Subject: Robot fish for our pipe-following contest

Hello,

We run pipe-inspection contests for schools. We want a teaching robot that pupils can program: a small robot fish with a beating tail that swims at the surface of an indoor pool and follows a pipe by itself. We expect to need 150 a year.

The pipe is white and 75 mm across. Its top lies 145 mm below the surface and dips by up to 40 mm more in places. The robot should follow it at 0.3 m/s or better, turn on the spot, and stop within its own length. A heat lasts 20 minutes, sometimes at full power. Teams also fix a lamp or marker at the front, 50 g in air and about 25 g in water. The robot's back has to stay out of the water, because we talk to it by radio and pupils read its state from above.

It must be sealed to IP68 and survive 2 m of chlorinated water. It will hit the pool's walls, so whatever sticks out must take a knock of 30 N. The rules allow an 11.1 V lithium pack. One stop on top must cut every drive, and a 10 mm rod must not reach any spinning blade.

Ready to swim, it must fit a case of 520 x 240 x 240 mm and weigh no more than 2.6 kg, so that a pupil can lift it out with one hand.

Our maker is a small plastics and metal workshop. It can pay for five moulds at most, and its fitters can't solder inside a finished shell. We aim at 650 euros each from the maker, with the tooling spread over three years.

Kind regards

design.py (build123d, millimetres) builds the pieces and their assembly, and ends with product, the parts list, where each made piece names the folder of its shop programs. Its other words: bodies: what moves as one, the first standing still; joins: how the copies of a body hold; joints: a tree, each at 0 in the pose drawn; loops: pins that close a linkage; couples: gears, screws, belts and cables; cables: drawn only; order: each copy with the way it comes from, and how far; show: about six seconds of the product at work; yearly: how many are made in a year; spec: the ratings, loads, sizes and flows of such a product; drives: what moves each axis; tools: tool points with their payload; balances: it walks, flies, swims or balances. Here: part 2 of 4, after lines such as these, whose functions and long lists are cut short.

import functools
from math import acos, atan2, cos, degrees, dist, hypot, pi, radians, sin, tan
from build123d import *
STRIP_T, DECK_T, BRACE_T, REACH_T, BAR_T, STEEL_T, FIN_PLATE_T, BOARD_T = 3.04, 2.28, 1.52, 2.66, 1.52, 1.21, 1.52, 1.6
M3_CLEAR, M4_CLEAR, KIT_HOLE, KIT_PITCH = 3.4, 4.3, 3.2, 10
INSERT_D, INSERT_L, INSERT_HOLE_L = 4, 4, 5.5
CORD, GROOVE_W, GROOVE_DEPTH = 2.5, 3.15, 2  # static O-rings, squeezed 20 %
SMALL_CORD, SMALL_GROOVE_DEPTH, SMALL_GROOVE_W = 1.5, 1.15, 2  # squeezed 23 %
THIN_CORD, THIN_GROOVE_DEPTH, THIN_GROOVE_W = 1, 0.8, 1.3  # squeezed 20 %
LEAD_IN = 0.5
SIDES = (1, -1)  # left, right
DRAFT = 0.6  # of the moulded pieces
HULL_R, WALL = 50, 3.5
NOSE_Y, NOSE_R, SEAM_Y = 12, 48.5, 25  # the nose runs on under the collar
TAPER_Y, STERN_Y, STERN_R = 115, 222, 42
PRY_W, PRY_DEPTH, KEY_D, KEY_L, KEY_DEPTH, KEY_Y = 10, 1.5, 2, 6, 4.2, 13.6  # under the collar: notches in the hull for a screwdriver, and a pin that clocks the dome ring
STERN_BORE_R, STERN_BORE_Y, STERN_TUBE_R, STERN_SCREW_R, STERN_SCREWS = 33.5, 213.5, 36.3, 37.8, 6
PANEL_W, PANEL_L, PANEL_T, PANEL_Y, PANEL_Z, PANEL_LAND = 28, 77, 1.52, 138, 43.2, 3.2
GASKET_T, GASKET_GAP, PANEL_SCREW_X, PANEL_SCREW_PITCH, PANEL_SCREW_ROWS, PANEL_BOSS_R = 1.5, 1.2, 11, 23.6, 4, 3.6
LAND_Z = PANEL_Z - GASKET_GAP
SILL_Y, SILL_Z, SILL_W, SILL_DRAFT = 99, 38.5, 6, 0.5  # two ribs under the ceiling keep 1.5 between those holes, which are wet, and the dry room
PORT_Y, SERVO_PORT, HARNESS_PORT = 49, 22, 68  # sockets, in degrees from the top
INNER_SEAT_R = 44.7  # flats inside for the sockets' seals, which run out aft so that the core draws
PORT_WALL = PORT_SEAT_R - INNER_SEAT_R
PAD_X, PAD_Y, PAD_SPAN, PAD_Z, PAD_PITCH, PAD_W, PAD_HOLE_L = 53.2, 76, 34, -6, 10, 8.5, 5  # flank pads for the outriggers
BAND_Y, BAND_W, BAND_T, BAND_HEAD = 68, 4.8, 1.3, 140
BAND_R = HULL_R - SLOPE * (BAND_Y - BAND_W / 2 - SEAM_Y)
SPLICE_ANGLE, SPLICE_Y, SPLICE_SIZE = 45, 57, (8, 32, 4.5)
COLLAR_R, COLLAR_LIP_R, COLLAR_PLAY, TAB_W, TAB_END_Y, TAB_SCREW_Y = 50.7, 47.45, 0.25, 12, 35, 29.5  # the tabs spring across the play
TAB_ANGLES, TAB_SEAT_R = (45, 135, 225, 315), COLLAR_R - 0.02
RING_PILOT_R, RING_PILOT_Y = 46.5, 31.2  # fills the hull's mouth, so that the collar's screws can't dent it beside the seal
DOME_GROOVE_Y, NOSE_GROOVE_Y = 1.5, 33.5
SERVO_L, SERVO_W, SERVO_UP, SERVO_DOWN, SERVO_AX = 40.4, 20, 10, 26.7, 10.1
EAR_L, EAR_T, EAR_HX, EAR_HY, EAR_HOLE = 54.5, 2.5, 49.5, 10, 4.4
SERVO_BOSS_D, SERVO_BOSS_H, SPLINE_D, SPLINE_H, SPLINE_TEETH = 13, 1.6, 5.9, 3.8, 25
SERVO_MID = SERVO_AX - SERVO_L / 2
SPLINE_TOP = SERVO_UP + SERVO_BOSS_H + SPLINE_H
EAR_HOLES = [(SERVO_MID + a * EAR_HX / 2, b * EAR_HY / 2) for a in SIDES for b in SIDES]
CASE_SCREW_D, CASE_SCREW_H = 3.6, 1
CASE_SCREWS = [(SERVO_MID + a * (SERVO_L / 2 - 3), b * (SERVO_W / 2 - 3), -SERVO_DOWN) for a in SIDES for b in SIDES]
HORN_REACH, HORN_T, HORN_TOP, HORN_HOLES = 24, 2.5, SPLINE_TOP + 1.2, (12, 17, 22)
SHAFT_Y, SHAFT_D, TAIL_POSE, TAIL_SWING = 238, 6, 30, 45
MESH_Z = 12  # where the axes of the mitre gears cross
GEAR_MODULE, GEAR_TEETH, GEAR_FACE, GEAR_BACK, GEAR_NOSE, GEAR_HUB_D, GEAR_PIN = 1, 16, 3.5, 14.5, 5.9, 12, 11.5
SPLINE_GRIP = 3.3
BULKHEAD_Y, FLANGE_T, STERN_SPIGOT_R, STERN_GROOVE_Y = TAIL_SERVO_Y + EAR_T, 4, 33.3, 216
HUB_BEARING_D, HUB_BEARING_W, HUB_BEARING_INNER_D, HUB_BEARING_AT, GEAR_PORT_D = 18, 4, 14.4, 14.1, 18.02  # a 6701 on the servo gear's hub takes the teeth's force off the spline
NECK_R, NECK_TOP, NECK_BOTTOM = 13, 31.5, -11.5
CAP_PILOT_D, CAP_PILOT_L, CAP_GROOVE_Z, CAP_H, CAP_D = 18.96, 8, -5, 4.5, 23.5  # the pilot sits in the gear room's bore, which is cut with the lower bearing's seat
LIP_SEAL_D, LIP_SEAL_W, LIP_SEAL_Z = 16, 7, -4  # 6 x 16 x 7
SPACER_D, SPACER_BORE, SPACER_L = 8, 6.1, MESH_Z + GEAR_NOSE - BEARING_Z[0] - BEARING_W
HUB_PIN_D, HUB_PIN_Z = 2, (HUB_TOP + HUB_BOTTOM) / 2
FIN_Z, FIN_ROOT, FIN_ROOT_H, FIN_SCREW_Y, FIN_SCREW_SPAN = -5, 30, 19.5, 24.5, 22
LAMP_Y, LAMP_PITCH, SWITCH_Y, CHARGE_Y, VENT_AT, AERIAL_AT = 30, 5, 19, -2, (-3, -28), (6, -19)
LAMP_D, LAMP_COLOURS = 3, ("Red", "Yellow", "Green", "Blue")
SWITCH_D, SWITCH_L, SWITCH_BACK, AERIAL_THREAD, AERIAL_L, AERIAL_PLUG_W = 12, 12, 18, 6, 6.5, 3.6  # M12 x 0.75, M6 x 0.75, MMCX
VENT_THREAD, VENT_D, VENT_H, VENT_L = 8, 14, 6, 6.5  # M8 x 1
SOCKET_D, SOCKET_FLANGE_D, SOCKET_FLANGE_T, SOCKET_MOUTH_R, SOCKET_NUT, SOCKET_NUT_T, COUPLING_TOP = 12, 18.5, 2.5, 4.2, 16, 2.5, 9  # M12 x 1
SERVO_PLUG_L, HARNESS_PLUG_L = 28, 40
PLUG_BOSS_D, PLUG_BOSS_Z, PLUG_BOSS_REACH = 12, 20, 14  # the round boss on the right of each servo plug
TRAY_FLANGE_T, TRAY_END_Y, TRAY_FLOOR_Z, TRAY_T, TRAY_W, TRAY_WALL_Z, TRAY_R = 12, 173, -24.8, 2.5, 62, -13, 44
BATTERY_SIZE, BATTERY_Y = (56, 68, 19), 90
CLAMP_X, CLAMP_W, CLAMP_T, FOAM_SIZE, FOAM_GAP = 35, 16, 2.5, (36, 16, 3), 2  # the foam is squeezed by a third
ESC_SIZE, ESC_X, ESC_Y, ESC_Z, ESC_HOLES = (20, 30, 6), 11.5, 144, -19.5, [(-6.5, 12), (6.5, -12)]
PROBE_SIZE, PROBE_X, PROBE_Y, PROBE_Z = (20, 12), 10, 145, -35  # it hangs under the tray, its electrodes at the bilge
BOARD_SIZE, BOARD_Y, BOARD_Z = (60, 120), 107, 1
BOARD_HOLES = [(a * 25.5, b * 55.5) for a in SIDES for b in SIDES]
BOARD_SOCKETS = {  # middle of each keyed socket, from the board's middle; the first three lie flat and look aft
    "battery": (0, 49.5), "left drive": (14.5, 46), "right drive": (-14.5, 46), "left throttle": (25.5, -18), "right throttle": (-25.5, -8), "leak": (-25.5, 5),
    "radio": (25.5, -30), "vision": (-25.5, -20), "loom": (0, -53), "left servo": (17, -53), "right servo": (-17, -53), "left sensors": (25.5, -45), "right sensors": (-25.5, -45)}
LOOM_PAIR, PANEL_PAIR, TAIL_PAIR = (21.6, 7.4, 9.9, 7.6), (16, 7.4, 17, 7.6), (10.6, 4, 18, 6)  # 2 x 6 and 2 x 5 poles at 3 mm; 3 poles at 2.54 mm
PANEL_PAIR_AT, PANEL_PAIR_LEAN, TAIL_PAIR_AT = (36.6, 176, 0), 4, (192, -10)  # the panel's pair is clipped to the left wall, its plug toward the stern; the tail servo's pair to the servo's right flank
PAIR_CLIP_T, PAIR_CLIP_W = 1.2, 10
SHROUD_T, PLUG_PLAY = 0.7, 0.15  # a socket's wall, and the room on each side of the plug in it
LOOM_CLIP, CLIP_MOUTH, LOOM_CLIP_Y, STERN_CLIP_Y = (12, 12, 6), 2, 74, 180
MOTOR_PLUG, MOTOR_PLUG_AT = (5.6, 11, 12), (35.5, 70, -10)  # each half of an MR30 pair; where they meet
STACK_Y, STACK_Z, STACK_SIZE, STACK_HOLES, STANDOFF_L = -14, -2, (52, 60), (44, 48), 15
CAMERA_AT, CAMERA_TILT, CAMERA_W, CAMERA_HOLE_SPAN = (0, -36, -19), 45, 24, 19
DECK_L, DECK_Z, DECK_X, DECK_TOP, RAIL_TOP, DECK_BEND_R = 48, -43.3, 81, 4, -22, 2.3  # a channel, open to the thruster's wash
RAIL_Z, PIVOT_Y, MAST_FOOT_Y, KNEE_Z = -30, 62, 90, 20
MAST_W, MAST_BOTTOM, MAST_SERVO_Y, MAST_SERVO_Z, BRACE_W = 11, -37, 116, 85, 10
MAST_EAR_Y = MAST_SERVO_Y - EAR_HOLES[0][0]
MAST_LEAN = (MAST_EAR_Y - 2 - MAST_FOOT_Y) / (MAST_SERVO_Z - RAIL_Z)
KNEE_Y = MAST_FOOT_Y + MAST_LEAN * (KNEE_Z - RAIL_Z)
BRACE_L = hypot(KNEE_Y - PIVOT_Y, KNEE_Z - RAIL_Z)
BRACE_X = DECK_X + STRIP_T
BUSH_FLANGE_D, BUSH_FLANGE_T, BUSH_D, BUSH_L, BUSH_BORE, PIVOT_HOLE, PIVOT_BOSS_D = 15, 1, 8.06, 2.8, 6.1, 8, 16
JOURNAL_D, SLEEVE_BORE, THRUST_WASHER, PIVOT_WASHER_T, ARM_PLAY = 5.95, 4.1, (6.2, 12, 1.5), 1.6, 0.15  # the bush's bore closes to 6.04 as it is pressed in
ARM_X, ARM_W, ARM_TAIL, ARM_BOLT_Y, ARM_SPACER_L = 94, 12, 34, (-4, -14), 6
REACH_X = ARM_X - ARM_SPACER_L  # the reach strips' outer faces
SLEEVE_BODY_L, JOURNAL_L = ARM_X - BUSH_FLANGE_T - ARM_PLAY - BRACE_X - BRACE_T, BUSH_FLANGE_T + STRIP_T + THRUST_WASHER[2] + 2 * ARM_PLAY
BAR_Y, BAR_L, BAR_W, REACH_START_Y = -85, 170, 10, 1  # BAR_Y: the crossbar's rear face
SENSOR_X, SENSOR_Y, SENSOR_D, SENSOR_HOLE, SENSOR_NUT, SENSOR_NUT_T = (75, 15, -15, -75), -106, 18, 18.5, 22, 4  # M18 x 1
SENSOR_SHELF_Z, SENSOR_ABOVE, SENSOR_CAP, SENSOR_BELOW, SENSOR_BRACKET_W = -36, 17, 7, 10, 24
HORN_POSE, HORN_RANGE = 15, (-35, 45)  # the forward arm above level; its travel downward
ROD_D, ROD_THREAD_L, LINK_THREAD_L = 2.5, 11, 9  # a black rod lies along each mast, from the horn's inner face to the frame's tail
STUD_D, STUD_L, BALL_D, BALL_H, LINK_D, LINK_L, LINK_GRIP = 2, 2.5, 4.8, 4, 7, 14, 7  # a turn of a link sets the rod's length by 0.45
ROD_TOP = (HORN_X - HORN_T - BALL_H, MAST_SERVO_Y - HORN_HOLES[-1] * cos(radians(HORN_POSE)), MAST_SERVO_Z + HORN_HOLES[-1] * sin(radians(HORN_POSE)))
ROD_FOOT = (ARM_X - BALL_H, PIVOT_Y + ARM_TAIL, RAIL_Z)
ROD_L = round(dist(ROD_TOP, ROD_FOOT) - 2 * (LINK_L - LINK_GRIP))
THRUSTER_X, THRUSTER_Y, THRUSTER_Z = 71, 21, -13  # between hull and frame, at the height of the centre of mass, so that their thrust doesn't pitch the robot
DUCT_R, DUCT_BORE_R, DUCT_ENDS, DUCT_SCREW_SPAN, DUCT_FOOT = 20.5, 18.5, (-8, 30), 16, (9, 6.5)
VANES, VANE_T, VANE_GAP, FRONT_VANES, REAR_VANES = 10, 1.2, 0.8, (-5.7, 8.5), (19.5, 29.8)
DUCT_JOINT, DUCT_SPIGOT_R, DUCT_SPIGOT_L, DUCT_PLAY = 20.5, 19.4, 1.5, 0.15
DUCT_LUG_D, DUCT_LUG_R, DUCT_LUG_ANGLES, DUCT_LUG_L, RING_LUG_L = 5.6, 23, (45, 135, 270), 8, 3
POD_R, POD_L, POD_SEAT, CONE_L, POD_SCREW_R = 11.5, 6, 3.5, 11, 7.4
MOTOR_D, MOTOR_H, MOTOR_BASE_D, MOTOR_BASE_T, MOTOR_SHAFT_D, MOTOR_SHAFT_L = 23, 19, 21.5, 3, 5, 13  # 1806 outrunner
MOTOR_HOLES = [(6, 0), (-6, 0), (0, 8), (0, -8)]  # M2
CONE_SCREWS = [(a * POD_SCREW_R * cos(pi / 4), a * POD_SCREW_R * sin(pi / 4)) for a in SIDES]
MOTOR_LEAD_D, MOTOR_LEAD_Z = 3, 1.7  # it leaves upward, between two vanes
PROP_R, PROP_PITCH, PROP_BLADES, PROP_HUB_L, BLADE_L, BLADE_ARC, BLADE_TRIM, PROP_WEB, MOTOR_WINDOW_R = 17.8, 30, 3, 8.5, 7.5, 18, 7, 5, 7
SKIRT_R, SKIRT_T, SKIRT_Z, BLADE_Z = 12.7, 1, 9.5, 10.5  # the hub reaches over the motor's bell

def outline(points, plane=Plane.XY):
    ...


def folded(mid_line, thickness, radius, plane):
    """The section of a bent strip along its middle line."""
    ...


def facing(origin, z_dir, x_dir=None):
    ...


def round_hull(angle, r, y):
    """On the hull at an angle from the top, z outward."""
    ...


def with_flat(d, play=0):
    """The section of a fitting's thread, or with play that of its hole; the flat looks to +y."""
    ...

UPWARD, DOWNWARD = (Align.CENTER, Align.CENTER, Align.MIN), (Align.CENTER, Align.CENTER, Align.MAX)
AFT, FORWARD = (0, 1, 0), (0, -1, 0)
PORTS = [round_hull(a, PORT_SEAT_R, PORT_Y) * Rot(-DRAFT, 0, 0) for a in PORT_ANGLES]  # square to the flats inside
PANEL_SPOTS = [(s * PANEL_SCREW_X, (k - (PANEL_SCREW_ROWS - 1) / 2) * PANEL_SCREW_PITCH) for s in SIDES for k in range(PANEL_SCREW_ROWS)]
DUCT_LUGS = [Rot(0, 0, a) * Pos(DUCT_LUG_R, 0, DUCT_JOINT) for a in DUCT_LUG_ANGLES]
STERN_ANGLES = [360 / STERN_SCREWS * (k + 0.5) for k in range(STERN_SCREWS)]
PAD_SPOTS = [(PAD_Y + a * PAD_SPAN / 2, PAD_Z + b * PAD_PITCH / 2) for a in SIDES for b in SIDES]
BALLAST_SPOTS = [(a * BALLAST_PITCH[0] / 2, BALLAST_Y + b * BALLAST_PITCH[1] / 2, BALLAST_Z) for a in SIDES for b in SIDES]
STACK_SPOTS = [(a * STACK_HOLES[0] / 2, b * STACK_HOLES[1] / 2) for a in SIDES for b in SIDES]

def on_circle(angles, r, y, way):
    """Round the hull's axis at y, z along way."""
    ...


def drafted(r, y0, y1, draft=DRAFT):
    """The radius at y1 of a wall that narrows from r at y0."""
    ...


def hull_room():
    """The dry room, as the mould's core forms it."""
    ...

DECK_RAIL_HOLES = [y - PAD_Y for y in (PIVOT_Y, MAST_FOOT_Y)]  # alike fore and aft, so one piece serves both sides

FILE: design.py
def make_outrigger():
    t = DECK_T
    with BuildPart() as deck:
        extrude(folded([(PAD_X + t / 2, DECK_TOP), (PAD_X + t / 2, DECK_Z + t / 2), (DECK_X - t / 2, DECK_Z + t / 2), (DECK_X - t / 2, RAIL_TOP)], t, DECK_BEND_R, Plane.XZ), DECK_L / 2, both=True)
        with Locations(*[facing((PAD_X, y - PAD_Y, z), (1, 0, 0)) for y, z in PAD_SPOTS], *[Pos(THRUSTER_X, s * DUCT_SCREW_SPAN / 2, DECK_Z) for s in SIDES]):
            Cylinder(M3_CLEAR / 2, 3 * t, mode=Mode.SUBTRACT)
        with Locations(*[facing((DECK_X, y, RAIL_Z), (1, 0, 0)) for y in DECK_RAIL_HOLES]):
            Cylinder(M4_CLEAR / 2, 3 * t, mode=Mode.SUBTRACT)
    return deck.part


def make_mast():
    """Flat: its x is the hull's y, its y the hull's z, from the foot bolt."""
    head, lean = MAST_SERVO_Z - RAIL_Z, degrees(atan2(MAST_LEAN, 1))
    with BuildPart() as mast:
        with BuildSketch():
            low = MAST_BOTTOM - RAIL_Z
            with Locations((MAST_LEAN * (head + low) / 2, (head + low) / 2)):
                SlotCenterToCenter(head - low, MAST_W, rotation=90 - lean)
            with Locations((MAST_EAR_Y - MAST_FOOT_Y - 2, head)):
                RectangleRounded(MAST_W + 1.6, SERVO_W, 3)
            Circle(M4_CLEAR / 2, mode=Mode.SUBTRACT)
            with Locations((KNEE_Y - MAST_FOOT_Y, KNEE_Z - RAIL_Z), *[(MAST_EAR_Y - MAST_FOOT_Y, head + s * EAR_HY / 2) for s in SIDES]):
                Circle(KIT_HOLE / 2, mode=Mode.SUBTRACT)
        extrude(amount=STRIP_T)
    return mast.part


def make_brace():
    with BuildPart() as brace:
        with BuildSketch():
            with Locations((BRACE_L / 2, 0)):
                SlotCenterToCenter(BRACE_L, BRACE_W)
            Circle(M4_CLEAR / 2, mode=Mode.SUBTRACT)
            with Locations((BRACE_L, 0)):
                Circle(KIT_HOLE / 2, mode=Mode.SUBTRACT)
        extrude(amount=BRACE_T)
    return brace.part


def make_pivot_bush():
    with BuildPart() as bush:
        Cylinder(BUSH_FLANGE_D / 2, BUSH_FLANGE_T, align=UPWARD)
        Cylinder(BUSH_D / 2, BUSH_FLANGE_T + BUSH_L, align=UPWARD)
        chamfer(bush.faces().sort_by(Axis.Z)[-1].edges(), 0.3)
        Hole(BUSH_BORE / 2)
    return bush.part


def make_pivot_sleeve():
    with BuildPart() as part:
        Cylinder(BUSH_FLANGE_D / 2, SLEEVE_BODY_L, align=UPWARD)
        Cylinder(JOURNAL_D / 2, SLEEVE_BODY_L + JOURNAL_L, align=UPWARD)
        chamfer(part.faces().sort_by(Axis.Z)[-1].edges(), 0.15)
        Hole(SLEEVE_BORE / 2)
    return part.part


def make_frame_arm():
    """Flat: its x runs aft from the pivot."""
    front = ARM_BOLT_Y[-1] - PIVOT_Y
    with BuildPart() as arm:
        with BuildSketch():
            with Locations(((front + ARM_TAIL - 2) / 2, 0)):
                SlotCenterToCenter(ARM_TAIL - 2 - front, ARM_W)
            Circle(PIVOT_BOSS_D / 2)
            Circle(PIVOT_HOLE / 2, mode=Mode.SUBTRACT)
            with Locations((ARM_TAIL, 0)):  # M2
                Circle(STUD_D / 2, mode=Mode.SUBTRACT)
            with Locations(*[(front + k * KIT_PITCH, 0) for k in range(6)]):
                Circle(KIT_HOLE / 2, mode=Mode.SUBTRACT)
        extrude(amount=STRIP_T)
    return arm.part


REACH_L, REACH_TAB = REACH_START_Y - BAR_Y, REACH_X - SENSOR_X[0] + KIT_PITCH
REACH_HOLES = [REACH_START_Y - ARM_BOLT_Y[0] + k * KIT_PITCH for k in range(7)]
REACH_TAB_HOLES = [REACH_X - SENSOR_X[0] + s * KIT_PITCH / 2 for s in SIDES]


def make_reach_strip():
    """Lengthens an arm; its bent end takes the crossbar."""
    t = REACH_T
    with BuildPart() as strip:
        extrude(folded([(0, t / 2), (REACH_L - t / 2, t / 2), (REACH_L - t / 2, REACH_TAB)], t, t, Plane.XZ), BAR_W / 2, both=True)
        with Locations(*[Pos(x, 0, 0) for x in REACH_HOLES], *[facing((REACH_L, 0, z), (1, 0, 0)) for z in REACH_TAB_HOLES]):
            Cylinder(KIT_HOLE / 2, 3 * t, mode=Mode.SUBTRACT)
    return strip.part


def make_crossbar():
    with BuildPart() as bar:
        with BuildSketch():
            RectangleRounded(BAR_L, BAR_W, 2)
            with GridLocations(KIT_PITCH, 0, BAR_L // KIT_PITCH, 1):
                Circle(KIT_HOLE / 2, mode=Mode.SUBTRACT)
        extrude(amount=BAR_T)
    return bar.part


BRACKET_BACK = BAR_Y - BAR_T - SENSOR_Y  # from the sensor's axis to the face on the crossbar
BRACKET_HOLE_Z = RAIL_Z - SENSOR_SHELF_Z + STEEL_T


def make_sensor_bracket():
    t, half = STEEL_T, SENSOR_BRACKET_W / 2
    with BuildPart() as bracket:
        extrude(folded([(0, t / 2), (BRACKET_BACK - t / 2, t / 2), (BRACKET_BACK - t / 2, BRACKET_HOLE_Z + BAR_W / 2)], t, t, Plane.YZ), half, both=True)
        Cylinder(half, t, align=UPWARD)
        Hole(SENSOR_HOLE / 2)
        with Locations(*[facing((s * KIT_PITCH / 2, BRACKET_BACK, BRACKET_HOLE_Z), AFT) for s in SIDES]):
            Hole(KIT_HOLE / 2, 2 * t)
    return bracket.part


def make_push_rod():
    """M2.5 at both ends."""
    with BuildPart() as rod:
        Cylinder(ROD_D / 2, ROD_L, align=UPWARD)
    return rod.part


# ======== Thrusters

def vane_row(ends, root_r):
    """From root_r into the duct's wall."""
    with BuildPart() as row:
        for k in range(VANES):
            with BuildSketch(Plane.YZ.rotated((0, 0, 360 * k / VANES)).offset(root_r)), Locations((0, sum(ends) / 2)):
                SlotOverall(ends[1] - ends[0], VANE_T, rotation=90)
        extrude(amount=DUCT_BORE_R + 0.5 - root_r)
    return row.part


def make_duct():
    """Its y points down. The foot reaches aft under the wash, onto the outrigger's floor."""
    front, rear = DUCT_ENDS[0], DUCT_JOINT
    lip = (DUCT_R - DUCT_BORE_R - 0.4) / 2
    with BuildPart() as duct:
        with BuildSketch(Plane.XZ):
            with BuildLine():
                Polyline((DUCT_R - 2 * lip, front + lip), (DUCT_BORE_R, front + 4), (DUCT_BORE_R, rear), (DUCT_R, rear), (DUCT_R, front + lip))
                ThreePointArc((DUCT_R, front + lip), (DUCT_R - lip, front), (DUCT_R - 2 * lip, front + lip))
            make_face()
        revolve(axis=Axis.Z)
        (width, height), sole, middle = DUCT_FOOT, THRUSTER_Z - DECK_Z - DECK_T, PAD_Y - THRUSTER_Y
        toe, wall = middle + (DUCT_SCREW_SPAN + width) / 2, DUCT_BORE_R + 0.4
        extrude(outline([(wall, front + 4), (wall, rear), (sole - height, rear), (sole - height, toe), (sole, toe), (sole, rear - 10)], Plane.YZ), width / 2, both=True)
        with Locations(*[facing((0, sole, middle + s * DUCT_SCREW_SPAN / 2), AFT) for s in SIDES]):
            Hole(INSERT_D / 2, INSERT_HOLE_L)
        with Locations(*DUCT_LUGS):
            Cylinder(DUCT_LUG_D / 2, DUCT_LUG_L, align=DOWNWARD)
            Box(DUCT_LUG_R - DUCT_SPIGOT_R, DUCT_LUG_D, DUCT_LUG_L, align=(Align.MAX, Align.CENTER, Align.MAX))
            Hole(0.85, DUCT_LUG_L)
        with Locations((0, 0, rear)):  # the vane ring's seat
            Hole(DUCT_SPIGOT_R + DUCT_PLAY, DUCT_SPIGOT_L + DUCT_PLAY)
        add(vane_row(FRONT_VANES, POD_R - 1))  # they carry the pod
        Cylinder(MOTOR_D / 2 + VANE_GAP, rear, align=UPWARD, mode=Mode.SUBTRACT)
        Cylinder(POD_R, POD_L, align=DOWNWARD)
        Hole(2.5, POD_L)
        with Locations(facing((0, -DUCT_R, MOTOR_LEAD_Z), FORWARD)):
            Hole(MOTOR_LEAD_D / 2 + 0.3, 2.5)
        with Locations(*[Pos(x, y, -POD_L) * Rot(180, 0, 0) for x, y in MOTOR_HOLES]):
            CounterBoreHole(1.2, 2.2, POD_L - POD_SEAT, POD_L)
        with Locations(*[Pos(x, y, -POD_L) * Rot(180, 0, 0) for x, y in CONE_SCREWS]):
            Hole(0.85, POD_L)
    return duct.part


def make_vane_ring():
    """The duct's rear part, which goes on after the propeller. Its vanes carry a cone over the hub's spinning end; the motor's cooling water leaves by the slot between them."""
    front, rear = DUCT_JOINT - DUCT_SPIGOT_L, DUCT_ENDS[1]
    rim, roof = MOTOR_H + PROP_HUB_L + VANE_GAP, MOTOR_H + MOTOR_SHAFT_L + VANE_GAP
    with BuildPart() as ring:
        with BuildSketch(Plane.XZ):
            with BuildLine():
                Polyline((DUCT_R, DUCT_JOINT), (DUCT_SPIGOT_R, DUCT_JOINT), (DUCT_SPIGOT_R, front + 0.3), (DUCT_SPIGOT_R - 0.3, front), (DUCT_BORE_R, front), (DUCT_BORE_R, rear), (DUCT_BORE_R + 1.2, rear))
                TangentArc((DUCT_R, DUCT_JOINT), (DUCT_BORE_R + 1.2, rear), tangent=(0, 1))
            make_face()
        revolve(axis=Axis.Z)
        with Locations(*DUCT_LUGS):
            Cylinder(DUCT_LUG_D / 2, RING_LUG_L, align=UPWARD)
            Box(DUCT_LUG_R - DUCT_SPIGOT_R, DUCT_LUG_D, RING_LUG_L, align=(Align.MAX, Align.CENTER, Align.MIN))
            Hole(1.25, RING_LUG_L)
        add(vane_row(REAR_VANES, SKIRT_R - 1.2))
        Cylinder(SKIRT_R + VANE_GAP, rim, align=UPWARD, mode=Mode.SUBTRACT)  # the hub's room
        revolve(outline([(0, roof), (3.4, roof), (SKIRT_R - 1.5, rim), (SKIRT_R, rim), (SKIRT_R, rim + 1), (3.8, roof + 1.2), (0, roof + 1.2)], Plane.XZ), Axis.Z)
    return ring.part


def make_nose_cone():
    with BuildPart() as cone:
        with BuildSketch(Plane.XZ):
            with BuildLine():
                RadiusArc((0, CONE_L), (POD_R, 0), POD_R + 0.1)
                Polyline((0, CONE_L), (0, 0), (POD_R, 0))
            make_face()
        revolve(axis=Axis.Z)
        with Locations(*[(x, -y, CONE_L) for x, y in CONE_SCREWS]):
            CounterBoreHole(1.25, 2.4, CONE_L - 4)
        Hole(1.5)  # cooling water
    return cone.part


def make_left_propeller():
    """Its hub stands on the motor's bell, and two pegs enter the bell's windows. The water that cools the motor leaves by the other four."""
    web, top, inside = MOTOR_H + PROP_WEB, MOTOR_H + PROP_HUB_L, SKIRT_R - SKIRT_T
    with BuildPart() as propeller:
        revolve(outline([(inside, MOTOR_H), (inside, SKIRT_Z), (SKIRT_R, SKIRT_Z), (SKIRT_R, top), (7, top), (7, web),
                         (MOTOR_SHAFT_D / 2 + 0.15, web), (MOTOR_SHAFT_D / 2 + 0.15, MOTOR_H)], Plane.XZ), Axis.Z)
        with Locations((0, 0, MOTOR_H)), PolarLocations(MOTOR_WINDOW_R, 2, 30):
            Cylinder(1.5, 2, align=DOWNWARD)
        with Locations((0, 0, top)), PolarLocations(0, 2), PolarLocations(MOTOR_WINDOW_R, 2, 90, 120):
            Hole(1.6)
        with BuildSketch(Plane.XY.offset(BLADE_Z), mode=Mode.PRIVATE) as root:
            Circle(PROP_R)
            Circle(SKIRT_R - 0.6, mode=Mode.SUBTRACT)
            Polygon((0, 0), (2 * PROP_R, 0), (2 * PROP_R, 2 * PROP_R * tan(radians(BLADE_ARC))), align=None, mode=Mode.INTERSECT)
        twist = 360 * BLADE_L / PROP_PITCH
        with BuildPart(mode=Mode.PRIVATE) as blade:
            add(Solid.extrude_linear_with_rotation(root.sketch.face(), (0, 0, BLADE_Z), (0, 0, BLADE_L), twist))
            with Locations(Rot(0, 0, BLADE_TRIM)):  # blunt edges
                Cylinder(PROP_R + 1, top, twist + BLADE_ARC - 2 * BLADE_TRIM, align=Align.NONE, mode=Mode.INTERSECT)
        with PolarLocations(0, PROP_BLADES, 10):
            add(blade.part)
    return propeller.part


def make_right_propeller():
    with BuildPart() as propeller:
        add(mirror(make_left_propeller(), Plane.XZ, mode=Mode.PRIVATE))
    return propeller.part


# ======== Standard parts

def cap_screw(d, length):
    """ISO 4762."""
    head, key = {2: (3.8, 1.5), 3: (5.5, 2.5)}[d]
    with BuildPart() as screw:
        Cylinder(head / 2, d, align=UPWARD)
        Cylinder(d / 2, length, align=DOWNWARD)
        chamfer([screw.edges().filter_by(GeomType.CIRCLE).sort_by(Axis.Z)[k] for k in (0, -1)], 0.1 * d)
        with BuildSketch(Plane.XY.offset(d)):
            RegularPolygon(key / 2, 6, major_radius=False)
        extrude(amount=-0.55 * d, mode=Mode.SUBTRACT)
    return screw.part


def button_screw(length, d=3):
    """ISO 7380."""
    head, high, key = {3: (5.7, 1.65, 2), 4: (7.6, 2.2, 2.5)}[d]
    with BuildPart() as screw:
        with BuildSketch(Plane.XZ):
            with BuildLine():
                Polyline((0.65 * key, high), (0, high), (0, -length), (d / 2 - 0.35, -length), (d / 2, 0.35 - length), (d / 2, 0), (head / 2, 0), (head / 2, 0.25))
                RadiusArc((0.65 * key, high), (head / 2, 0.25), d)
            make_face()
        revolve(axis=Axis.Z)
        with BuildSketch(Plane.XY.offset(high)):
            RegularPolygon(key / 2, 6, major_radius=False)
        extrude(amount=-2 * high / 3, mode=Mode.SUBTRACT)
    return screw.part


def countersunk_screw(length):
    """ISO 10642, M2."""
    with BuildPart() as screw:
        revolve(outline([(0, -length), (0.8, -length), (1, 0.2 - length), (1, -1.24), (2.24, 0), (0, 0)], Plane.XZ), Axis.Z)
        with BuildSketch():
            RegularPolygon(0.65, 6, major_radius=False)
        extrude(amount=-0.8, mode=Mode.SUBTRACT)
    return screw.part


def tapping_screw(length):
    """Pan head, 2.2 mm, for plastics."""
    with BuildPart() as screw:
        revolve(outline([(0, -length), (0.25, -length), (1.1, 1.7 - length), (1.1, 0), (2.1, 0), (2.1, 1), (1.4, 1.8), (0, 1.8)], Plane.XZ), Axis.Z)
        with Locations((0, 0, 1.8)), PolarLocations(0, 2, angular_range=180):
            Box(2, 0.5, 1.8, mode=Mode.SUBTRACT)
    return screw.part


def nut(d, flats, height, collar=0):
    """With a collar it is an ISO 10511 lock nut."""
    with BuildPart() as part:
        with BuildSketch():
            RegularPolygon(flats / 2, 6, major_radius=False)
        extrude(amount=height)
        if collar:
            with Locations((0, 0, height)):
                Cone(0.47 * flats, 0.4 * flats, collar, align=UPWARD)
        Hole(d / 2)
    return part.part


def sleeve(bore, outside, length, align=UPWARD):
    """Washers, spacers, inserts and bearing rings."""
    with BuildPart() as part:
        Cylinder(outside / 2, length, align=align)
        Cylinder(bore / 2, length, align=align, mode=Mode.SUBTRACT)
    return part.part


def o_ring(bore, cord):
    with BuildPart() as ring:
        Torus((bore + cord) / 2, cord / 2)
    return ring.part


def spring_pin(length):
    with BuildPart() as pin:
        Cylinder(HUB_PIN_D / 2, length)
        chamfer(pin.edges().filter_by(GeomType.CIRCLE), 0.2)
        Hole(HUB_PIN_D / 2 - 0.4)
        with Locations((0, HUB_PIN_D / 2, 0)):
            Box(0.3, HUB_PIN_D, length, mode=Mode.SUBTRACT)
    return pin.part


def standoff(length):
    with BuildPart() as part:
        with BuildSketch():
            RegularPolygon(2.75, 6, major_radius=False)
        extrude(amount=length)
        Cylinder(1.5, 6, align=DOWNWARD)
        with Locations((0, 0, length)):
            Hole(1.5, 7)
    return part.part


def make_lip_seal():
    r, h, w = SHAFT_D / 2, (LIP_SEAL_D - SHAFT_D) / 2, LIP_SEAL_W
    case = [(0.93, 0), (1, 0.1), (1, 0.9), (0.93, 1), (0.76, 1), (0.72, 0.95), (0.72, 0.28)]
    lip = [(0.3, 0.28), (0.25, 0.42), (0.3, 0.56), (0.3, 0.76), (0.36, 0.8), (0.36, 0.88), (0.3, 0.95), (0.23, 0.95), (-0.03, 0.72), (0.205, 0.28), (0.16, 0.2), (-0.02, 0.12), (0, 0.04), (0.22, 0)]  # two lips, with grease between them
    with BuildPart() as seal:
        revolve(outline([(r + a * h, b * w) for a, b in case] + [(r + a * w, b * w) for a, b in lip], Plane.XZ), Axis.Z)
    return seal.part


@functools.cache
def mitre_gear():
    """Its pitch cone's apex is the origin and its hub points to -z; a tooth lies on +x."""
    m, pitch_r, k = GEAR_MODULE, GEAR_MODULE * GEAR_TEETH / 2, cos(pi / 4)
    cone = pitch_r / k
    small = 1 - GEAR_FACE / cone
    involute = lambda a: tan(a) - a
    half = lambda r: r * sin((pi * m / 2 - 0.06) / (2 * cone) + involute(radians(20)) - involute(acos(min(1, cone * cos(radians(20)) / r))))
    flank = [(h, half(cone + h)) for h in (-0.6 * m, 0.2 * m, m)]
    root = (pitch_r - 1.25 * m * k, -pitch_r - 1.25 * m * k)
    with BuildPart(mode=Mode.PRIVATE) as tooth:
        for f in (1, small):
            with BuildSketch(Plane((f * pitch_r, 0, -f * pitch_r), (k, 0, k), (-k, 0, k))):
                with BuildLine():
                    for s in SIDES:
                        ThreePointArc(*[(f * h, s * f * w) for h, w in flank])
                    Line(*[(f * m, s * f * flank[2][1]) for s in SIDES])
                    Polyline(*[(f * h, s * f * flank[0][1]) for h, s in ((flank[0][0], 1), (-1.8 * m, 1), (-1.8 * m, -1), (flank[0][0], -1))])
                make_face()
        loft(ruled=True)
    with BuildPart() as gear:
        revolve(outline([(0, -GEAR_NOSE), (small * root[0] - 0.1, -GEAR_NOSE), (small * root[0] - 0.1, small * root[1] + 0.1), (root[0] + 0.05, root[1] - 0.05), (GEAR_HUB_D / 2, root[1] - 1.2), (GEAR_HUB_D / 2, 0.5 - GEAR_BACK),
                         (SPACER_D / 2, 0.5 - GEAR_BACK), (SPACER_D / 2, -GEAR_BACK), (0, -GEAR_BACK)], Plane.XZ), Axis.Z)
        with PolarLocations(0, GEAR_TEETH):
            add(tooth.part)
        Cylinder(SPACER_D / 2 + 0.3, GEAR_NOSE, align=DOWNWARD, mode=Mode.SUBTRACT)
    return gear.part


def make_shaft_gear():
    with BuildPart() as gear:
        add(mitre_gear())
        Hole(SHAFT_D / 2)
        with Locations(facing((0, 0, -GEAR_PIN), (1, 0, 0))):
            Hole(HUB_PIN_D / 2)
    return gear.part


def make_servo_gear():
    with BuildPart() as gear:
        add(mitre_gear())
        with Locations((0, 0, -GEAR_NOSE)):
            CounterBoreHole(KIT_HOLE / 2, 3, 1.3)
        with BuildSketch(Plane.XY.offset(-GEAR_BACK)):
            add(spline_section())
        extrude(amount=SPLINE_GRIP, mode=Mode.SUBTRACT)
    return gear.part


# ======== Bought units

def spline_section():
    with BuildSketch() as section:
        Polygon(*[((SPLINE_D / 2 - 0.3 * (k % 2)) * cos(k * pi / SPLINE_TEETH), (SPLINE_D / 2 - 0.3 * (k % 2)) * sin(k * pi / SPLINE_TEETH)) for k in range(2 * SPLINE_TEETH)], align=None)
    return section.sketch


def make_servo_case():
    with BuildPart() as case:
        with BuildSketch(Plane((SERVO_MID, 0, -SERVO_DOWN))):
            RectangleRounded(SERVO_L, SERVO_W, 1.5)
        extrude(amount=SERVO_UP + SERVO_DOWN)
        chamfer(case.faces().sort_by(Axis.Z)[0].edges(), 0.6)
        for z in (-4, 7 - SERVO_DOWN):  # gaskets between lid, middle and floor
            with BuildSketch(Plane((SERVO_MID, 0, z))):
                Rectangle(SERVO_L + 1, SERVO_W + 1)
                RectangleRounded(SERVO_L - 0.6, SERVO_W - 0.6, 1.2, mode=Mode.SUBTRACT)
            extrude(amount=0.4, mode=Mode.SUBTRACT)
        with BuildSketch():
            with Locations((SERVO_MID, 0)):
                RectangleRounded(EAR_L, SERVO_W, 1.6)
            with Locations(*EAR_HOLES):
                Circle(EAR_HOLE / 2, mode=Mode.SUBTRACT)
        extrude(amount=EAR_T)
        with BuildSketch(Plane.XY.offset(SERVO_UP)):
            Circle(SERVO_BOSS_D / 2)
            with Locations((-8, 0)):
                Circle(5)
        extrude(amount=SERVO_BOSS_H)
        with Locations((0, 0, SERVO_UP + SERVO_BOSS_H)):
            Hole(SPLINE_D / 2 + 0.1, 3)
        with Locations((SERVO_AX, 0, 4 - SERVO_DOWN)):  # the lead's grommet
            Box(2, 6, 3.4)
        with Locations(*CASE_SCREWS):
            Hole(CASE_SCREW_D / 2, CASE_SCREW_H)
    return case.part


def make_servo_case_head():
    """What shows of a screw of the servo's case."""
    with BuildPart() as head:
        Cylinder(CASE_SCREW_D / 2 - 0.1, CASE_SCREW_H, align=UPWARD)
        with PolarLocations(0, 2, angular_range=180):
            Box(2, 0.5, CASE_SCREW_H, mode=Mode.SUBTRACT)
    return head.part


def make_servo_output():
    with BuildPart() as output:
        with Locations((0, 0, SPLINE_TOP - SPLINE_H)):
            Cylinder(SPLINE_D / 2, 2.8, align=DOWNWARD)
        with BuildSketch(Plane.XY.offset(SPLINE_TOP)):
            add(spline_section())
        extrude(amount=-SPLINE_H)
        with Locations((0, 0, SPLINE_TOP)):
            Hole(1.5, 5.5)
    return output.part


def make_servo_horn():
    with BuildPart() as horn:
        with BuildSketch(Plane.XY.offset(HORN_TOP)):
            with PolarLocations(0, 4):
                Polygon((0, -3.4), (HORN_HOLES[-1], -2), (HORN_HOLES[-1], 2), (0, 3.4), align=None)
            with PolarLocations(HORN_HOLES[-1], 4):
                Circle(HORN_REACH - HORN_HOLES[-1])
            for r in HORN_HOLES:
                with PolarLocations(r, 4):
                    Circle(STUD_D / 2, mode=Mode.SUBTRACT)
        extrude(amount=-HORN_T)
        with Locations((0, 0, HORN_TOP)):
            Cylinder(SPLINE_D / 2 + 1.4, HORN_TOP - SPLINE_TOP + SPLINE_GRIP, align=DOWNWARD)
            Hole(KIT_HOLE / 2)
        with BuildSketch(Plane.XY.offset(SPLINE_TOP)):
            add(spline_section())
        extrude(amount=-SPLINE_GRIP, mode=Mode.SUBTRACT)
    return horn.part


def make_ball_stud():
    with BuildPart() as stud:
        Cylinder(STUD_D / 2, STUD_L, align=DOWNWARD)
        with BuildSketch():
            RegularPolygon(2, 6, major_radius=False)
        extrude(amount=1.2)
        Cylinder(1.3, BALL_H, align=UPWARD)
        with Locations((0, 0, BALL_H)):
            Sphere(BALL_D / 2)
    return stud.part


def make_ball_cup():
    """About the ball's middle; the rod screws in along x."""
    with BuildPart() as cup:
        with Locations((0, 0, -1.2)):
            Cylinder(LINK_D / 2, 3.2, align=UPWARD)
        fillet(cup.edges().sort_by(Axis.Z)[-1], 1)
        with Locations(facing((LINK_L, 0, 0), (1, 0, 0))):
            Cylinder(2.3, LINK_L - 2.6, align=DOWNWARD)
            Hole(ROD_D / 2, LINK_THREAD_L)
        Sphere(BALL_D / 2 + 0.02, mode=Mode.SUBTRACT)
    return cup.part


def make_motor_base():
    with BuildPart() as base:
        with BuildSketch():
            Circle(MOTOR_BASE_D / 2)
            with PolarLocations(MOTOR_BASE_D / 2, 4, 45):
                Circle(3.4, mode=Mode.SUBTRACT)
            with Locations(*MOTOR_HOLES):
                Circle(1, mode=Mode.SUBTRACT)
        extrude(amount=MOTOR_BASE_T)
        Cylinder(3.5, MOTOR_H - 3, align=UPWARD)  # the bearing tube
        Hole(1.6)
    return base.part


def make_motor_stator():
    with BuildPart() as stator:
        with Locations((0, 0, 10)):
            Cylinder(9, 6)
            Cylinder(8, 11)
            Hole(3.5)
            with PolarLocations(7.5, 12):
                Box(5, 0.8, MOTOR_H, mode=Mode.SUBTRACT)
    return stator.part


def make_motor_bell():
    with BuildPart() as bell:
        revolve(outline([(0, 0.5), (1.5, 0.5), (1.5, MOTOR_H - 2.5), (9.25, MOTOR_H - 2.5), (9.25, MOTOR_BASE_T + 1), (MOTOR_D / 2, MOTOR_BASE_T + 1), (MOTOR_D / 2, MOTOR_H - 0.6), (MOTOR_D / 2 - 0.6, MOTOR_H),
                         (MOTOR_SHAFT_D / 2, MOTOR_H), (MOTOR_SHAFT_D / 2, MOTOR_H + MOTOR_SHAFT_L - 0.6), (MOTOR_SHAFT_D / 2 - 0.6, MOTOR_H + MOTOR_SHAFT_L), (0, MOTOR_H + MOTOR_SHAFT_L)], Plane.XZ), Axis.Z)
        with BuildSketch(Plane.XY.offset(MOTOR_H - 2.5)):
            with PolarLocations(MOTOR_WINDOW_R, 6, 30):
                RectangleRounded(3.4, 3.4, 0.9)
        extrude(amount=3, mode=Mode.SUBTRACT)
    return bell.part


# Each circuit has its own keys and poles, so that no plug enters another's socket: the keys' angles, and rings of poles as (radius, number, diameter)
SERVO_CODE, HARNESS_CODE, CHARGE_CODE = ((90, 210), [(2.4, 3, 1)]), ((90, 270), [(2.7, 3, 1.6), (0.9, 4, 0.6)]), ((90, 150), [(2, 2, 1.5)])


def socket(wall, keys, poles):
    """It goes in from the dry side, so its lead and plug never pass the hole. The flange carries an O-ring, and the lead leaves its potted back. z = 0 on the wet side."""
    with BuildPart() as part:
        with BuildSketch(Plane.XY.offset(-wall)):
            add(with_flat(SOCKET_D))
        extrude(amount=wall + COUPLING_TOP)
        with Locations((0, 0, -wall)):
            Cylinder(SOCKET_FLANGE_D / 2, SOCKET_FLANGE_T, align=DOWNWARD)
            add(sleeve(12.6, 12.6 + 2 * SMALL_GROOVE_W, SMALL_GROOVE_DEPTH, DOWNWARD), mode=Mode.SUBTRACT)
        with Locations((0, 0, COUPLING_TOP)):
            Hole(SOCKET_MOUTH_R, 5)
            with Locations(*[Rot(0, 0, angle) * Pos(SOCKET_MOUTH_R, 0, 0) for angle in keys]):
                Box(1.2, 1.2, 5, align=DOWNWARD)
            for r, number, d in poles:
                with PolarLocations(r, number):
                    Hole(d / 2, 9)
    return part.part

def plug(length, keys):
    ring, nose = COUPLING_TOP + 4, SOCKET_MOUTH_R - 0.2
    with BuildPart() as part:
        revolve(outline([(0, COUPLING_TOP - 4.5), (nose, COUPLING_TOP - 4.5), (nose, COUPLING_TOP), (SOCKET_D / 2, COUPLING_TOP), (SOCKET_D / 2, SOCKET_NUT_T + 0.3), (SOCKET_FLANGE_D / 2, SOCKET_NUT_T + 0.3),
                         (SOCKET_FLANGE_D / 2, ring), (8.2, ring + 1), (8.2, length - 9), (8.7, length - 8.5), (8.7, length - 2), (6.5, length), (0, length)], Plane.XZ), Axis.Z)
        with Locations((0, 0, ring)), PolarLocations(SOCKET_FLANGE_D / 2 + 0.4, 12):
            Cylinder(0.9, 8, align=DOWNWARD, mode=Mode.SUBTRACT)
        with Locations(*[Rot(0, 0, angle) * Pos(SOCKET_MOUTH_R, 0, COUPLING_TOP) for angle in keys]):
            Box(1.6, 1.6, 5, align=DOWNWARD, mode=Mode.SUBTRACT)
    return part.part


def make_servo_plug():
    with BuildPart() as part:
        add(plug(SERVO_PLUG_L, SERVO_CODE[0]))
        with Locations(facing((0, 0, PLUG_BOSS_Z), (-1, 0, 0))):
            Cylinder(PLUG_BOSS_D / 2, PLUG_BOSS_REACH, align=UPWARD)
        fillet(part.faces().sort_by(Axis.X)[0].edges(), 2)
    return part.part


def lead_socket(pair):
    length, width, height, _ = pair
    with BuildPart() as part:
        Box(length, width, height, align=UPWARD)
        with Locations((0, 0, height)):
            Box(length - 2 * SHROUD_T, width - 2 * SHROUD_T, min(7, height - 1), align=DOWNWARD, mode=Mode.SUBTRACT)
    return part.part


def lead_plug(pair, latch=False):
    length, width, height, proud = pair
    step = SHROUD_T + PLUG_PLAY
    with BuildPart() as part:
        with Locations((0, 0, height)):
            Box(length, width, proud, align=UPWARD)
            Box(length - 2 * step, width - 2 * step, min(7, height - 1) - 0.5, align=DOWNWARD)
            if latch:
                with Locations((0, -width / 2 - 0.8, 1)):
                    Box(4, 1.6, 10)
    return part.part


def make_loom_clip():
    """Open at one side, where the finished loom is pushed in."""
    with BuildPart() as clip:
        Box(*LOOM_CLIP[:2], 1.2, align=UPWARD)
        Box(LOOM_CLIP[0], 5, LOOM_CLIP[2], align=UPWARD)
        with Locations((0, 0, LOOM_CLIP[2] / 2)):
            Box(LOOM_CLIP[0] - 2.4, 5, LOOM_CLIP[2] - 2.4, mode=Mode.SUBTRACT)
        with Locations((LOOM_CLIP[0] / 2, 0, 1.2)):
            Box(LOOM_CLIP[0], 5, CLIP_MOUTH, align=UPWARD, mode=Mode.SUBTRACT)
    return clip.part


def pair_clip(pair, tape=0):
    """Two springy jaws grip the socket; its foot lies toward +y."""
    length, width, height, _ = pair
    with BuildPart() as clip:
        with Locations((0, (PAIR_CLIP_T + tape) / 2, height / 2)):
            Box(length + 2 * PAIR_CLIP_T, width + PAIR_CLIP_T + tape, PAIR_CLIP_W)
        Box(length, width, height, align=UPWARD, mode=Mode.SUBTRACT)
    return clip.part


def make_panel_lead_clip():
    """Its foam tape follows the hull's wall."""
    with BuildPart() as clip:
        add(pair_clip(PANEL_PAIR, tape=2))
        with Locations(PANEL_BAY.inverse()):
            add(hull_room(), mode=Mode.INTERSECT)
    return clip.part


def motor_connector(way):
    """The socket, aft (1) of where the two meet, or the plug (-1)."""
    width, length, height = MOTOR_PLUG
    with BuildPart() as half:
        with Locations((0, way * length / 2, 0)):
            Box(*MOTOR_PLUG, align=UPWARD)
        chamfer(half.edges().filter_by(Axis.Y).group_by(Axis.Z)[-1], 1.2)
        with Locations((0, length / 4, height / 2)):
            Box(width - 2, length / 2, height - 3, mode=Mode.SUBTRACT if way > 0 else Mode.ADD)
    return half.part


def make_charge_cap():
    with BuildPart() as cap:
        with Locations((0, 0, SOCKET_NUT_T + 0.3)):
            Cylinder(SOCKET_FLANGE_D / 2, COUPLING_TOP - SOCKET_NUT_T + 1.7, align=UPWARD)
        fillet(cap.edges().sort_by(Axis.Z)[-1], 1.5)
        Cylinder(SOCKET_D / 2, COUPLING_TOP, align=UPWARD, mode=Mode.SUBTRACT)
    return cap.part


def make_switch_body():
    """Its two leads leave a potted back, so no bare tag lies under the panel."""
    with BuildPart() as body:
        revolve(outline([(0, -SWITCH_BACK), (5, -SWITCH_BACK), (5, -SWITCH_L), (SWITCH_D / 2, -SWITCH_L), (SWITCH_D / 2, 0), (7.8, 0), (7.8, 1), (7.3, 1.5), (4.6, 1.5), (4.6, -2.6), (0, -2.6)], Plane.XZ), Axis.Z)
        add(sleeve(SWITCH_D, SWITCH_D + 2 * THIN_GROOVE_W, THIN_GROOVE_DEPTH), mode=Mode.SUBTRACT)
    return body.part


def make_switch_button():
    with BuildPart() as button:
        with Locations((0, 0, -1)):
            Cylinder(4.5, 2.8, align=UPWARD)
        fillet(button.edges().sort_by(Axis.Z)[-1], 0.25)
    return button.part


def make_lamp():
    with BuildPart() as lamp:
        Cylinder(LAMP_D / 2, 5.2, align=UPWARD)
        fillet(lamp.edges().sort_by(Axis.Z)[-1], 1.4)
        Cylinder(1.9, 1, align=UPWARD)
        with GridLocations(0, 2.5, 1, 2):
            Box(0.5, 0.5, 4, align=DOWNWARD)
    return lamp.part


def make_aerial():
    with BuildPart() as aerial:
        Cone(4.2, 3.4, 13, align=UPWARD)
        fillet(aerial.edges().sort_by(Axis.Z)[-1], 2)
        Cylinder(5.2, 2, align=UPWARD)
        add(sleeve(6.7, 6.7 + 2 * THIN_GROOVE_W, THIN_GROOVE_DEPTH), mode=Mode.SUBTRACT)
        Cylinder(AERIAL_THREAD / 2, AERIAL_L, align=DOWNWARD)
    return aerial.part


def make_aerial_plug():
    """Angled; its lead leaves along x."""
    with BuildPart() as part:
        with Locations((0, 0, -AERIAL_L)):
            Box(AERIAL_PLUG_W, AERIAL_PLUG_W, AERIAL_PLUG_W, align=DOWNWARD)
        with Locations(facing((0, 0, -AERIAL_L - AERIAL_PLUG_W + 1.2), (1, 0, 0))):
            Cylinder(1, 5, align=UPWARD)
    return part.part


def make_vent():
    """A relief valve, which lets out the gas of a failing cell. With its insert unscrewed it is the port of the vacuum test."""
    with BuildPart() as vent:
        Cylinder(VENT_D / 2, 2.5, align=UPWARD)
        Cylinder(VENT_D / 2 - 1, VENT_H, align=UPWARD)
        chamfer(vent.faces().sort_by(Axis.Z)[-1].edges(), LEAD_IN)
        with BuildSketch(Plane.XY.offset(VENT_H)):
            RegularPolygon(2, 6, major_radius=False)
        extrude(amount=-2.5, mode=Mode.SUBTRACT)
        add(sleeve(8.6, 8.6 + 2 * SMALL_GROOVE_W, SMALL_GROOVE_DEPTH), mode=Mode.SUBTRACT)
        extrude(with_flat(VENT_THREAD), VENT_L, (0, 0, -1))
        with Locations((0, 0, VENT_H)), PolarLocations(4, 6):  # outlets, over the valve's disc
            Hole(0.8, 2.5)
        with Locations(facing((0, 0, -VENT_L), (0, 0, -1))):
            Hole(2, VENT_L)
    return vent.part


def make_sensor():
    """z = 0 on its bracket; it looks down."""
    with BuildPart() as sensor:
        with Locations((0, 0, SENSOR_ABOVE)):
            Cylinder(SENSOR_D / 2, SENSOR_ABOVE + SENSOR_BELOW, align=DOWNWARD)
        with Locations((0, 0, -SENSOR_BELOW)), GridLocations(7, 0, 2, 1):  # sender and receiver
            Hole(2.8, 0.6)
    return sensor.part


def make_sensor_cap():
    with BuildPart() as cap:
        with Locations((0, 0, SENSOR_ABOVE)):
            Cone(SENSOR_D / 2 - 0.3, SENSOR_D / 2 - 1, SENSOR_CAP, align=UPWARD)
        fillet(cap.edges().sort_by(Axis.Z)[-1], 2)
        with Locations(facing((0, 5, SENSOR_ABOVE + SENSOR_CAP / 2), AFT)):  # the cable's sleeve
            Cone(3.2, 2.3, 9, align=UPWARD)
        with Locations((0, -3, SENSOR_ABOVE + SENSOR_CAP)):  # the range trimmer
            Hole(1.5, 0.8)
    return cap.part


def make_sensor_lamp():
    with BuildPart() as lamp:
        with Locations((0, 2.5, SENSOR_ABOVE + SENSOR_CAP)):
            Cone(1.4, 0.8, 0.9, align=UPWARD)
    return lamp.part


def make_battery():
    with BuildPart() as pack:
        Box(*BATTERY_SIZE, align=UPWARD)
        fillet(pack.edges().filter_by(Axis.Y), 8)
    return pack.part


def make_battery_pad():
    with BuildPart() as pad:
        Box(*FOAM_SIZE, align=DOWNWARD)
    return pad.part


def module(size, holes, hole_d, chips):
    """A bought board with its larger parts as (x, y, width, length, height)."""
    with BuildPart() as board:
        with BuildSketch():
            RectangleRounded(*size[:2], 2)
            with Locations(*holes):
                Circle(hole_d / 2, mode=Mode.SUBTRACT)
        extrude(amount=BOARD_T)
        for x, y, *chip in chips:
            with Locations((x, y, BOARD_T)):
                Box(*chip, align=UPWARD)
    return board.part


def make_speed_controller():
    return module(ESC_SIZE, ESC_HOLES, 2.4, [(0, 0, ESC_SIZE[0] - 2, ESC_SIZE[1] - 12, ESC_SIZE[2] - BOARD_T)])


def make_vision_board():
    return module(STACK_SIZE, STACK_SPOTS, KIT_HOLE, [(0, 0, 16, 16, 1.5), (0, -24, 18, 5, 3), (8, 24, 10, 6, 5), (-14, 10, 8, 12, 1.2)])


def make_radio_board():
    return module(STACK_SIZE, STACK_SPOTS, KIT_HOLE, [(0, 8, 22, 18, 3), (-4, 24, 18, 6, 5), (0, -26, 26, 3, 3)])


def make_leak_probe():
    with BuildPart() as probe:
        Box(*PROBE_SIZE, BOARD_T, align=UPWARD)
    return probe.part


def make_radio_metal():
    """The radio's screening can and its rows of pins."""
    with BuildPart() as metal:
        with Locations((0, -14, BOARD_T)):
            Box(30, 14, 2.4, align=UPWARD)
            Box(2 * 22.6, 1.2, 0.6, align=UPWARD)
        with Locations((0, 0, BOARD_T)), GridLocations(STACK_HOLES[0], 0, 2, 1):
            Box(2, 36, 0.6, align=UPWARD)
            with GridLocations(0, 2.54, 1, 14):
                Box(0.7, 0.7, 5, align=UPWARD)
    return metal.part


def make_camera():
    with BuildPart() as camera:
        add(module((CAMERA_W, 14), [(s * CAMERA_HOLE_SPAN / 2, 0) for s in SIDES], 2.4, [(0, 0, 11, 11, 3)]))
        Cylinder(4.5, 10, align=UPWARD)
        with Locations((0, 0, 10)):
            Hole(2.5, 0.8)
    return camera.part


def make_lead_splice():
    with BuildPart() as splice:
        Box(*SPLICE_SIZE, align=UPWARD)
        fillet(splice.edges().filter_by(Axis.Y), 1)
    return splice.part


def make_band():
    """A cable tie round the hull and over both splices, its head below."""
    half, high = SPLICE_SIZE[0] / 2, BAND_R + SPLICE_SIZE[2]
    leave = atan2(half, high) + acos(BAND_R / hypot(half, high))
    foot = (BAND_R * cos(leave), BAND_R * sin(leave))
    with BuildPart() as band:
        with BuildSketch(Plane.XZ):
            with BuildSketch(mode=Mode.PRIVATE) as inside:
                Circle(BAND_R)
                with Locations(*[Rot(0, 0, 90 + s * SPLICE_ANGLE) for s in SIDES]):
                    Polygon((foot[0], -foot[1]), (high, -half), (high, half), foot, align=None)
            offset(inside.sketch, BAND_T, mode=Mode.ADD)
            add(inside.sketch, mode=Mode.SUBTRACT)
        extrude(amount=BAND_W / 2, both=True)
        with Locations(round_hull(BAND_HEAD, BAND_R + 0.3, 0)):
            Box(8, 7.9, 5.6, align=UPWARD)
    return band.part


def small_tie(width, height):
    """Drawn round a bundle that runs along y, its head on top."""
    with BuildPart() as tie:
        with BuildSketch(Plane.XZ):
            RectangleRounded(width + 2, height + 2, 1.2)
            Rectangle(width, height, mode=Mode.SUBTRACT)
        extrude(amount=1.25, both=True)
        with Locations((0, 0, height / 2)):
            Box(4.5, 4.5, 3.8, align=UPWARD)
    return tie.part


# ======== Where each copy lies, from the hull's axis; pairs are left, then right

def flat(s, x, t, y, z, angle=0):
    """A flat piece on side s, its inner face x from the middle."""
    return facing((x if s > 0 else -x - t, y, z), (1, 0, 0), (0, cos(angle), sin(angle)))


def across(way, x, spots):
    """On both sides at each (y, z), z outward (1) or inward (-1)."""
    return [facing((s * x, y, z), (s * way, 0, 0), AFT) for s in SIDES for y, z in spots]


def within(frames, *places):
    return [frame * place for frame in frames for place in places]


def ball_cup(s, ball, other):
    """On side s, round one ball and pointing at the other."""
    at, to = [Vector(s * x, y, z) for x, y, z in (ball, other)]
    along = (to - at).normalized()
    return facing(at, along * s * along.X - Vector(s, 0, 0), along)


HERE, FLIP = Location(), Rot(180, 0, 0)
TAIL = Pos(0, SHAFT_Y, 0) * Rot(0, 0, TAIL_POSE)
FIN = TAIL * facing((0, 0, FIN_Z), (1, 0, 0), AFT)
SHAFT_GEAR = TAIL * facing((0, 0, MESH_Z), (0, 0, -1), (1, 0, 0))
GEAR_PHASE = Rot(0, 0, TAIL_POSE + 180 / GEAR_TEETH)
SERVO_GEAR = facing((0, SHAFT_Y, MESH_Z), AFT, (0, 0, 1)) * GEAR_PHASE
PANEL_TOP = Pos(0, PANEL_Y, PANEL_Z + PANEL_T)
LAMPS = [Pos(LAMP_PITCH * (k - 1.5), PANEL_Y + LAMP_Y, PANEL_Z - 1) for k in range(4)]
SOCKETS = PORTS + [PANEL_TOP * Pos(0, CHARGE_Y, 0)]
MAST_SERVOS = [facing((s * (DECK_X - EAR_T), MAST_SERVO_Y, MAST_SERVO_Z), (s, 0, 0), FORWARD) for s in SIDES]
HORNS = [servo * Rot(0, 0, -s * HORN_POSE) for s, servo in zip(SIDES, MAST_SERVOS)]
EARS = [(MAST_EAR_Y, MAST_SERVO_Z + s * EAR_HY / 2) for s in SIDES]
PIVOT, MAST_FOOT, KNEE = [(PIVOT_Y, RAIL_Z)], [(MAST_FOOT_Y, RAIL_Z)], [(KNEE_Y, KNEE_Z)]
ARM_BOLTS = [(y, RAIL_Z) for y in ARM_BOLT_Y]
HORN_CUPS, ARM_CUPS = [ball_cup(s, ROD_TOP, ROD_FOOT) for s in SIDES], [ball_cup(s, ROD_FOOT, ROD_TOP) for s in SIDES]
JOURNAL_END = BRACE_X + BRACE_T + SLEEVE_BODY_L + JOURNAL_L
SENSORS = [Pos(x, SENSOR_Y, SENSOR_SHELF_Z) for x in SENSOR_X]
BAR_BOLT_X = [x + s * KIT_PITCH / 2 for x in SENSOR_X for s in SIDES]
THRUSTERS = [Pos(s * THRUSTER_X, THRUSTER_Y, THRUSTER_Z) * Rot(-90, 0, 0) for s in SIDES]
DUCT_SPOTS = [Pos(s * THRUSTER_X, PAD_Y + a * DUCT_SCREW_SPAN / 2, DECK_Z + DECK_T) * FLIP for s in SIDES for a in SIDES]
POSTS = [Pos(x, BOARD_Y + y, BOARD_Z) for x, y in BOARD_HOLES]
LUGS = [Pos(s * CLAMP_X, BATTERY_Y, TRAY_WALL_Z) for s in SIDES]
STACK = [Pos(x, STACK_Y + y, STACK_Z) for x, y in STACK_SPOTS]
RADIO = Pos(0, STACK_Y, STACK_Z + BOARD_T + STANDOFF_L)
ESCS = [Pos(s * ESC_X, ESC_Y, ESC_Z) for s in SIDES]
SWITCH, VENT, AERIAL = PANEL_TOP * Pos(0, SWITCH_Y, 0), PANEL_TOP * Pos(VENT_AT), PANEL_TOP * Pos(AERIAL_AT)
UNDER_PANEL = Pos(0, 0, -PANEL_T) * FLIP
BALLAST_PADS = [Pos(at) * FLIP for at in BALLAST_SPOTS]
ON_BOARD = {name: Pos(x, BOARD_Y + y, BOARD_Z + BOARD_T) for name, (x, y) in BOARD_SOCKETS.items()}
LOOM = ON_BOARD["loom"]
SERVO_HEADERS, SENSOR_HEADERS = [[ON_BOARD[f"{word} {lead}"] * Rot(0, 0, 90) for word in ("left", "right")] for lead in ("servo", "sensors")]
PANEL_BAY = Pos(PANEL_PAIR_AT) * Rot(0, 0, PANEL_PAIR_LEAN) * facing((0, 0, 0), AFT, (0, 0, 1))
TAIL_BAY = Pos(-(SERVO_W + TAIL_PAIR[1]) / 2 - PAIR_CLIP_T, *TAIL_PAIR_AT) * Rot(0, 0, -90)
LOOM_CLIPS = [round_hull(s * SERVO_PORT, drafted(INNER_SEAT_R, PORT_Y, LOOM_CLIP_Y), LOOM_CLIP_Y) * Rot(-DRAFT, 180, 0) for s in SIDES]
STERN_CLIP = Pos(-PANEL_SCREW_X, STERN_CLIP_Y, drafted(SILL_Z, SILL_Y, STERN_CLIP_Y, SILL_DRAFT)) * Rot(-SILL_DRAFT, 180, -90)
AERIAL_PLUG = AERIAL * Rot(0, 0, -90)
MOTOR_PLUGS = [Pos(s * MOTOR_PLUG_AT[0], *MOTOR_PLUG_AT[1:]) for s in SIDES]
HUB_BEARING = SERVO_GEAR * Pos(0, 0, -HUB_BEARING_AT)

PLACES = {
    "Hull": [HERE], "Collar": [HERE], "Dome": [HERE], "Dome ring": [HERE], "Stern bulkhead": [HERE], "Tray": [HERE], "Camera bracket": [HERE],
    "Dome seal": [facing((0, DOME_GROOVE_Y + GROOVE_W / 2, 0), FORWARD)],
    "Nose seal": [facing((0, NOSE_GROOVE_Y + GROOVE_W / 2, 0), AFT)],
    "Stern seal": [facing((0, STERN_GROOVE_Y + GROOVE_W / 2, 0), FORWARD)],
    "Collar screw": [round_hull(a, TAB_SEAT_R, TAB_SCREW_Y) for a in TAB_ANGLES],
    "Key pin": [round_hull(0, RING_PILOT_R - KEY_DEPTH + KEY_L / 2, KEY_Y)],
    "Stern insert": on_circle(STERN_ANGLES, STERN_SCREW_R, STERN_Y, AFT),
    "Stern screw": on_circle(STERN_ANGLES, STERN_SCREW_R, STERN_Y + FLANGE_T, AFT),
    "Flank insert": across(1, PAD_X, PAD_SPOTS),
    "Band": [Pos(0, BAND_Y, 0)],
    "Lead splice": [round_hull(s * SPLICE_ANGLE, drafted(HULL_R, SEAM_Y, SPLICE_Y), SPLICE_Y) * Rot(-DRAFT, 0, 0) for s in SIDES],
    "Leak probe": [facing((PROBE_X, PROBE_Y, PROBE_Z), (1, 0, 0), AFT)],
    "Servo socket": SOCKETS[:2], "Socket": SOCKETS[2:4], "Charge socket": SOCKETS[4:],
    "Socket seal": [place * Pos(0, 0, -wall - SMALL_GROOVE_DEPTH / 2) for place, wall in zip(SOCKETS, [PORT_WALL] * len(PORTS) + [PANEL_T])],
    "Socket nut": SOCKETS,
    "Servo plug": SOCKETS[:2], "Harness plug": SOCKETS[2:4], "Charge cap": SOCKETS[4:],
    "Panel": [Pos(0, PANEL_Y, PANEL_Z)], "Panel gasket": [Pos(0, PANEL_Y, LAND_Z)],
    "Panel insert": [Pos(x, PANEL_Y + y, PANEL_Z) for x, y in PANEL_SPOTS], "Panel screw": [PANEL_TOP * Pos(at) for at in PANEL_SPOTS],
    "Switch body": [SWITCH], "Switch button": [SWITCH], "Switch seal": [SWITCH * Pos(0, 0, THIN_GROOVE_DEPTH / 2)], "Switch nut": [SWITCH * UNDER_PANEL],
    "Red lamp": LAMPS[:1], "Yellow lamp": LAMPS[1:2], "Green lamp": LAMPS[2:3], "Blue lamp": LAMPS[3:],
    "Vent": [VENT], "Vent seal": [VENT * Pos(0, 0, SMALL_GROOVE_DEPTH / 2)], "Vent nut": [VENT * UNDER_PANEL],
    "Aerial": [AERIAL], "Aerial seal": [AERIAL * Pos(0, 0, THIN_GROOVE_DEPTH / 2)], "Aerial nut": [AERIAL * UNDER_PANEL * Rot(0, 0, 30)], "Aerial plug": [AERIAL_PLUG],

    "Neck cap": [Pos(0, SHAFT_Y, NECK_TOP)],
    "Neck cap seal": [Pos(0, SHAFT_Y, NECK_TOP + CAP_GROOVE_Z + SMALL_GROOVE_W / 2)],
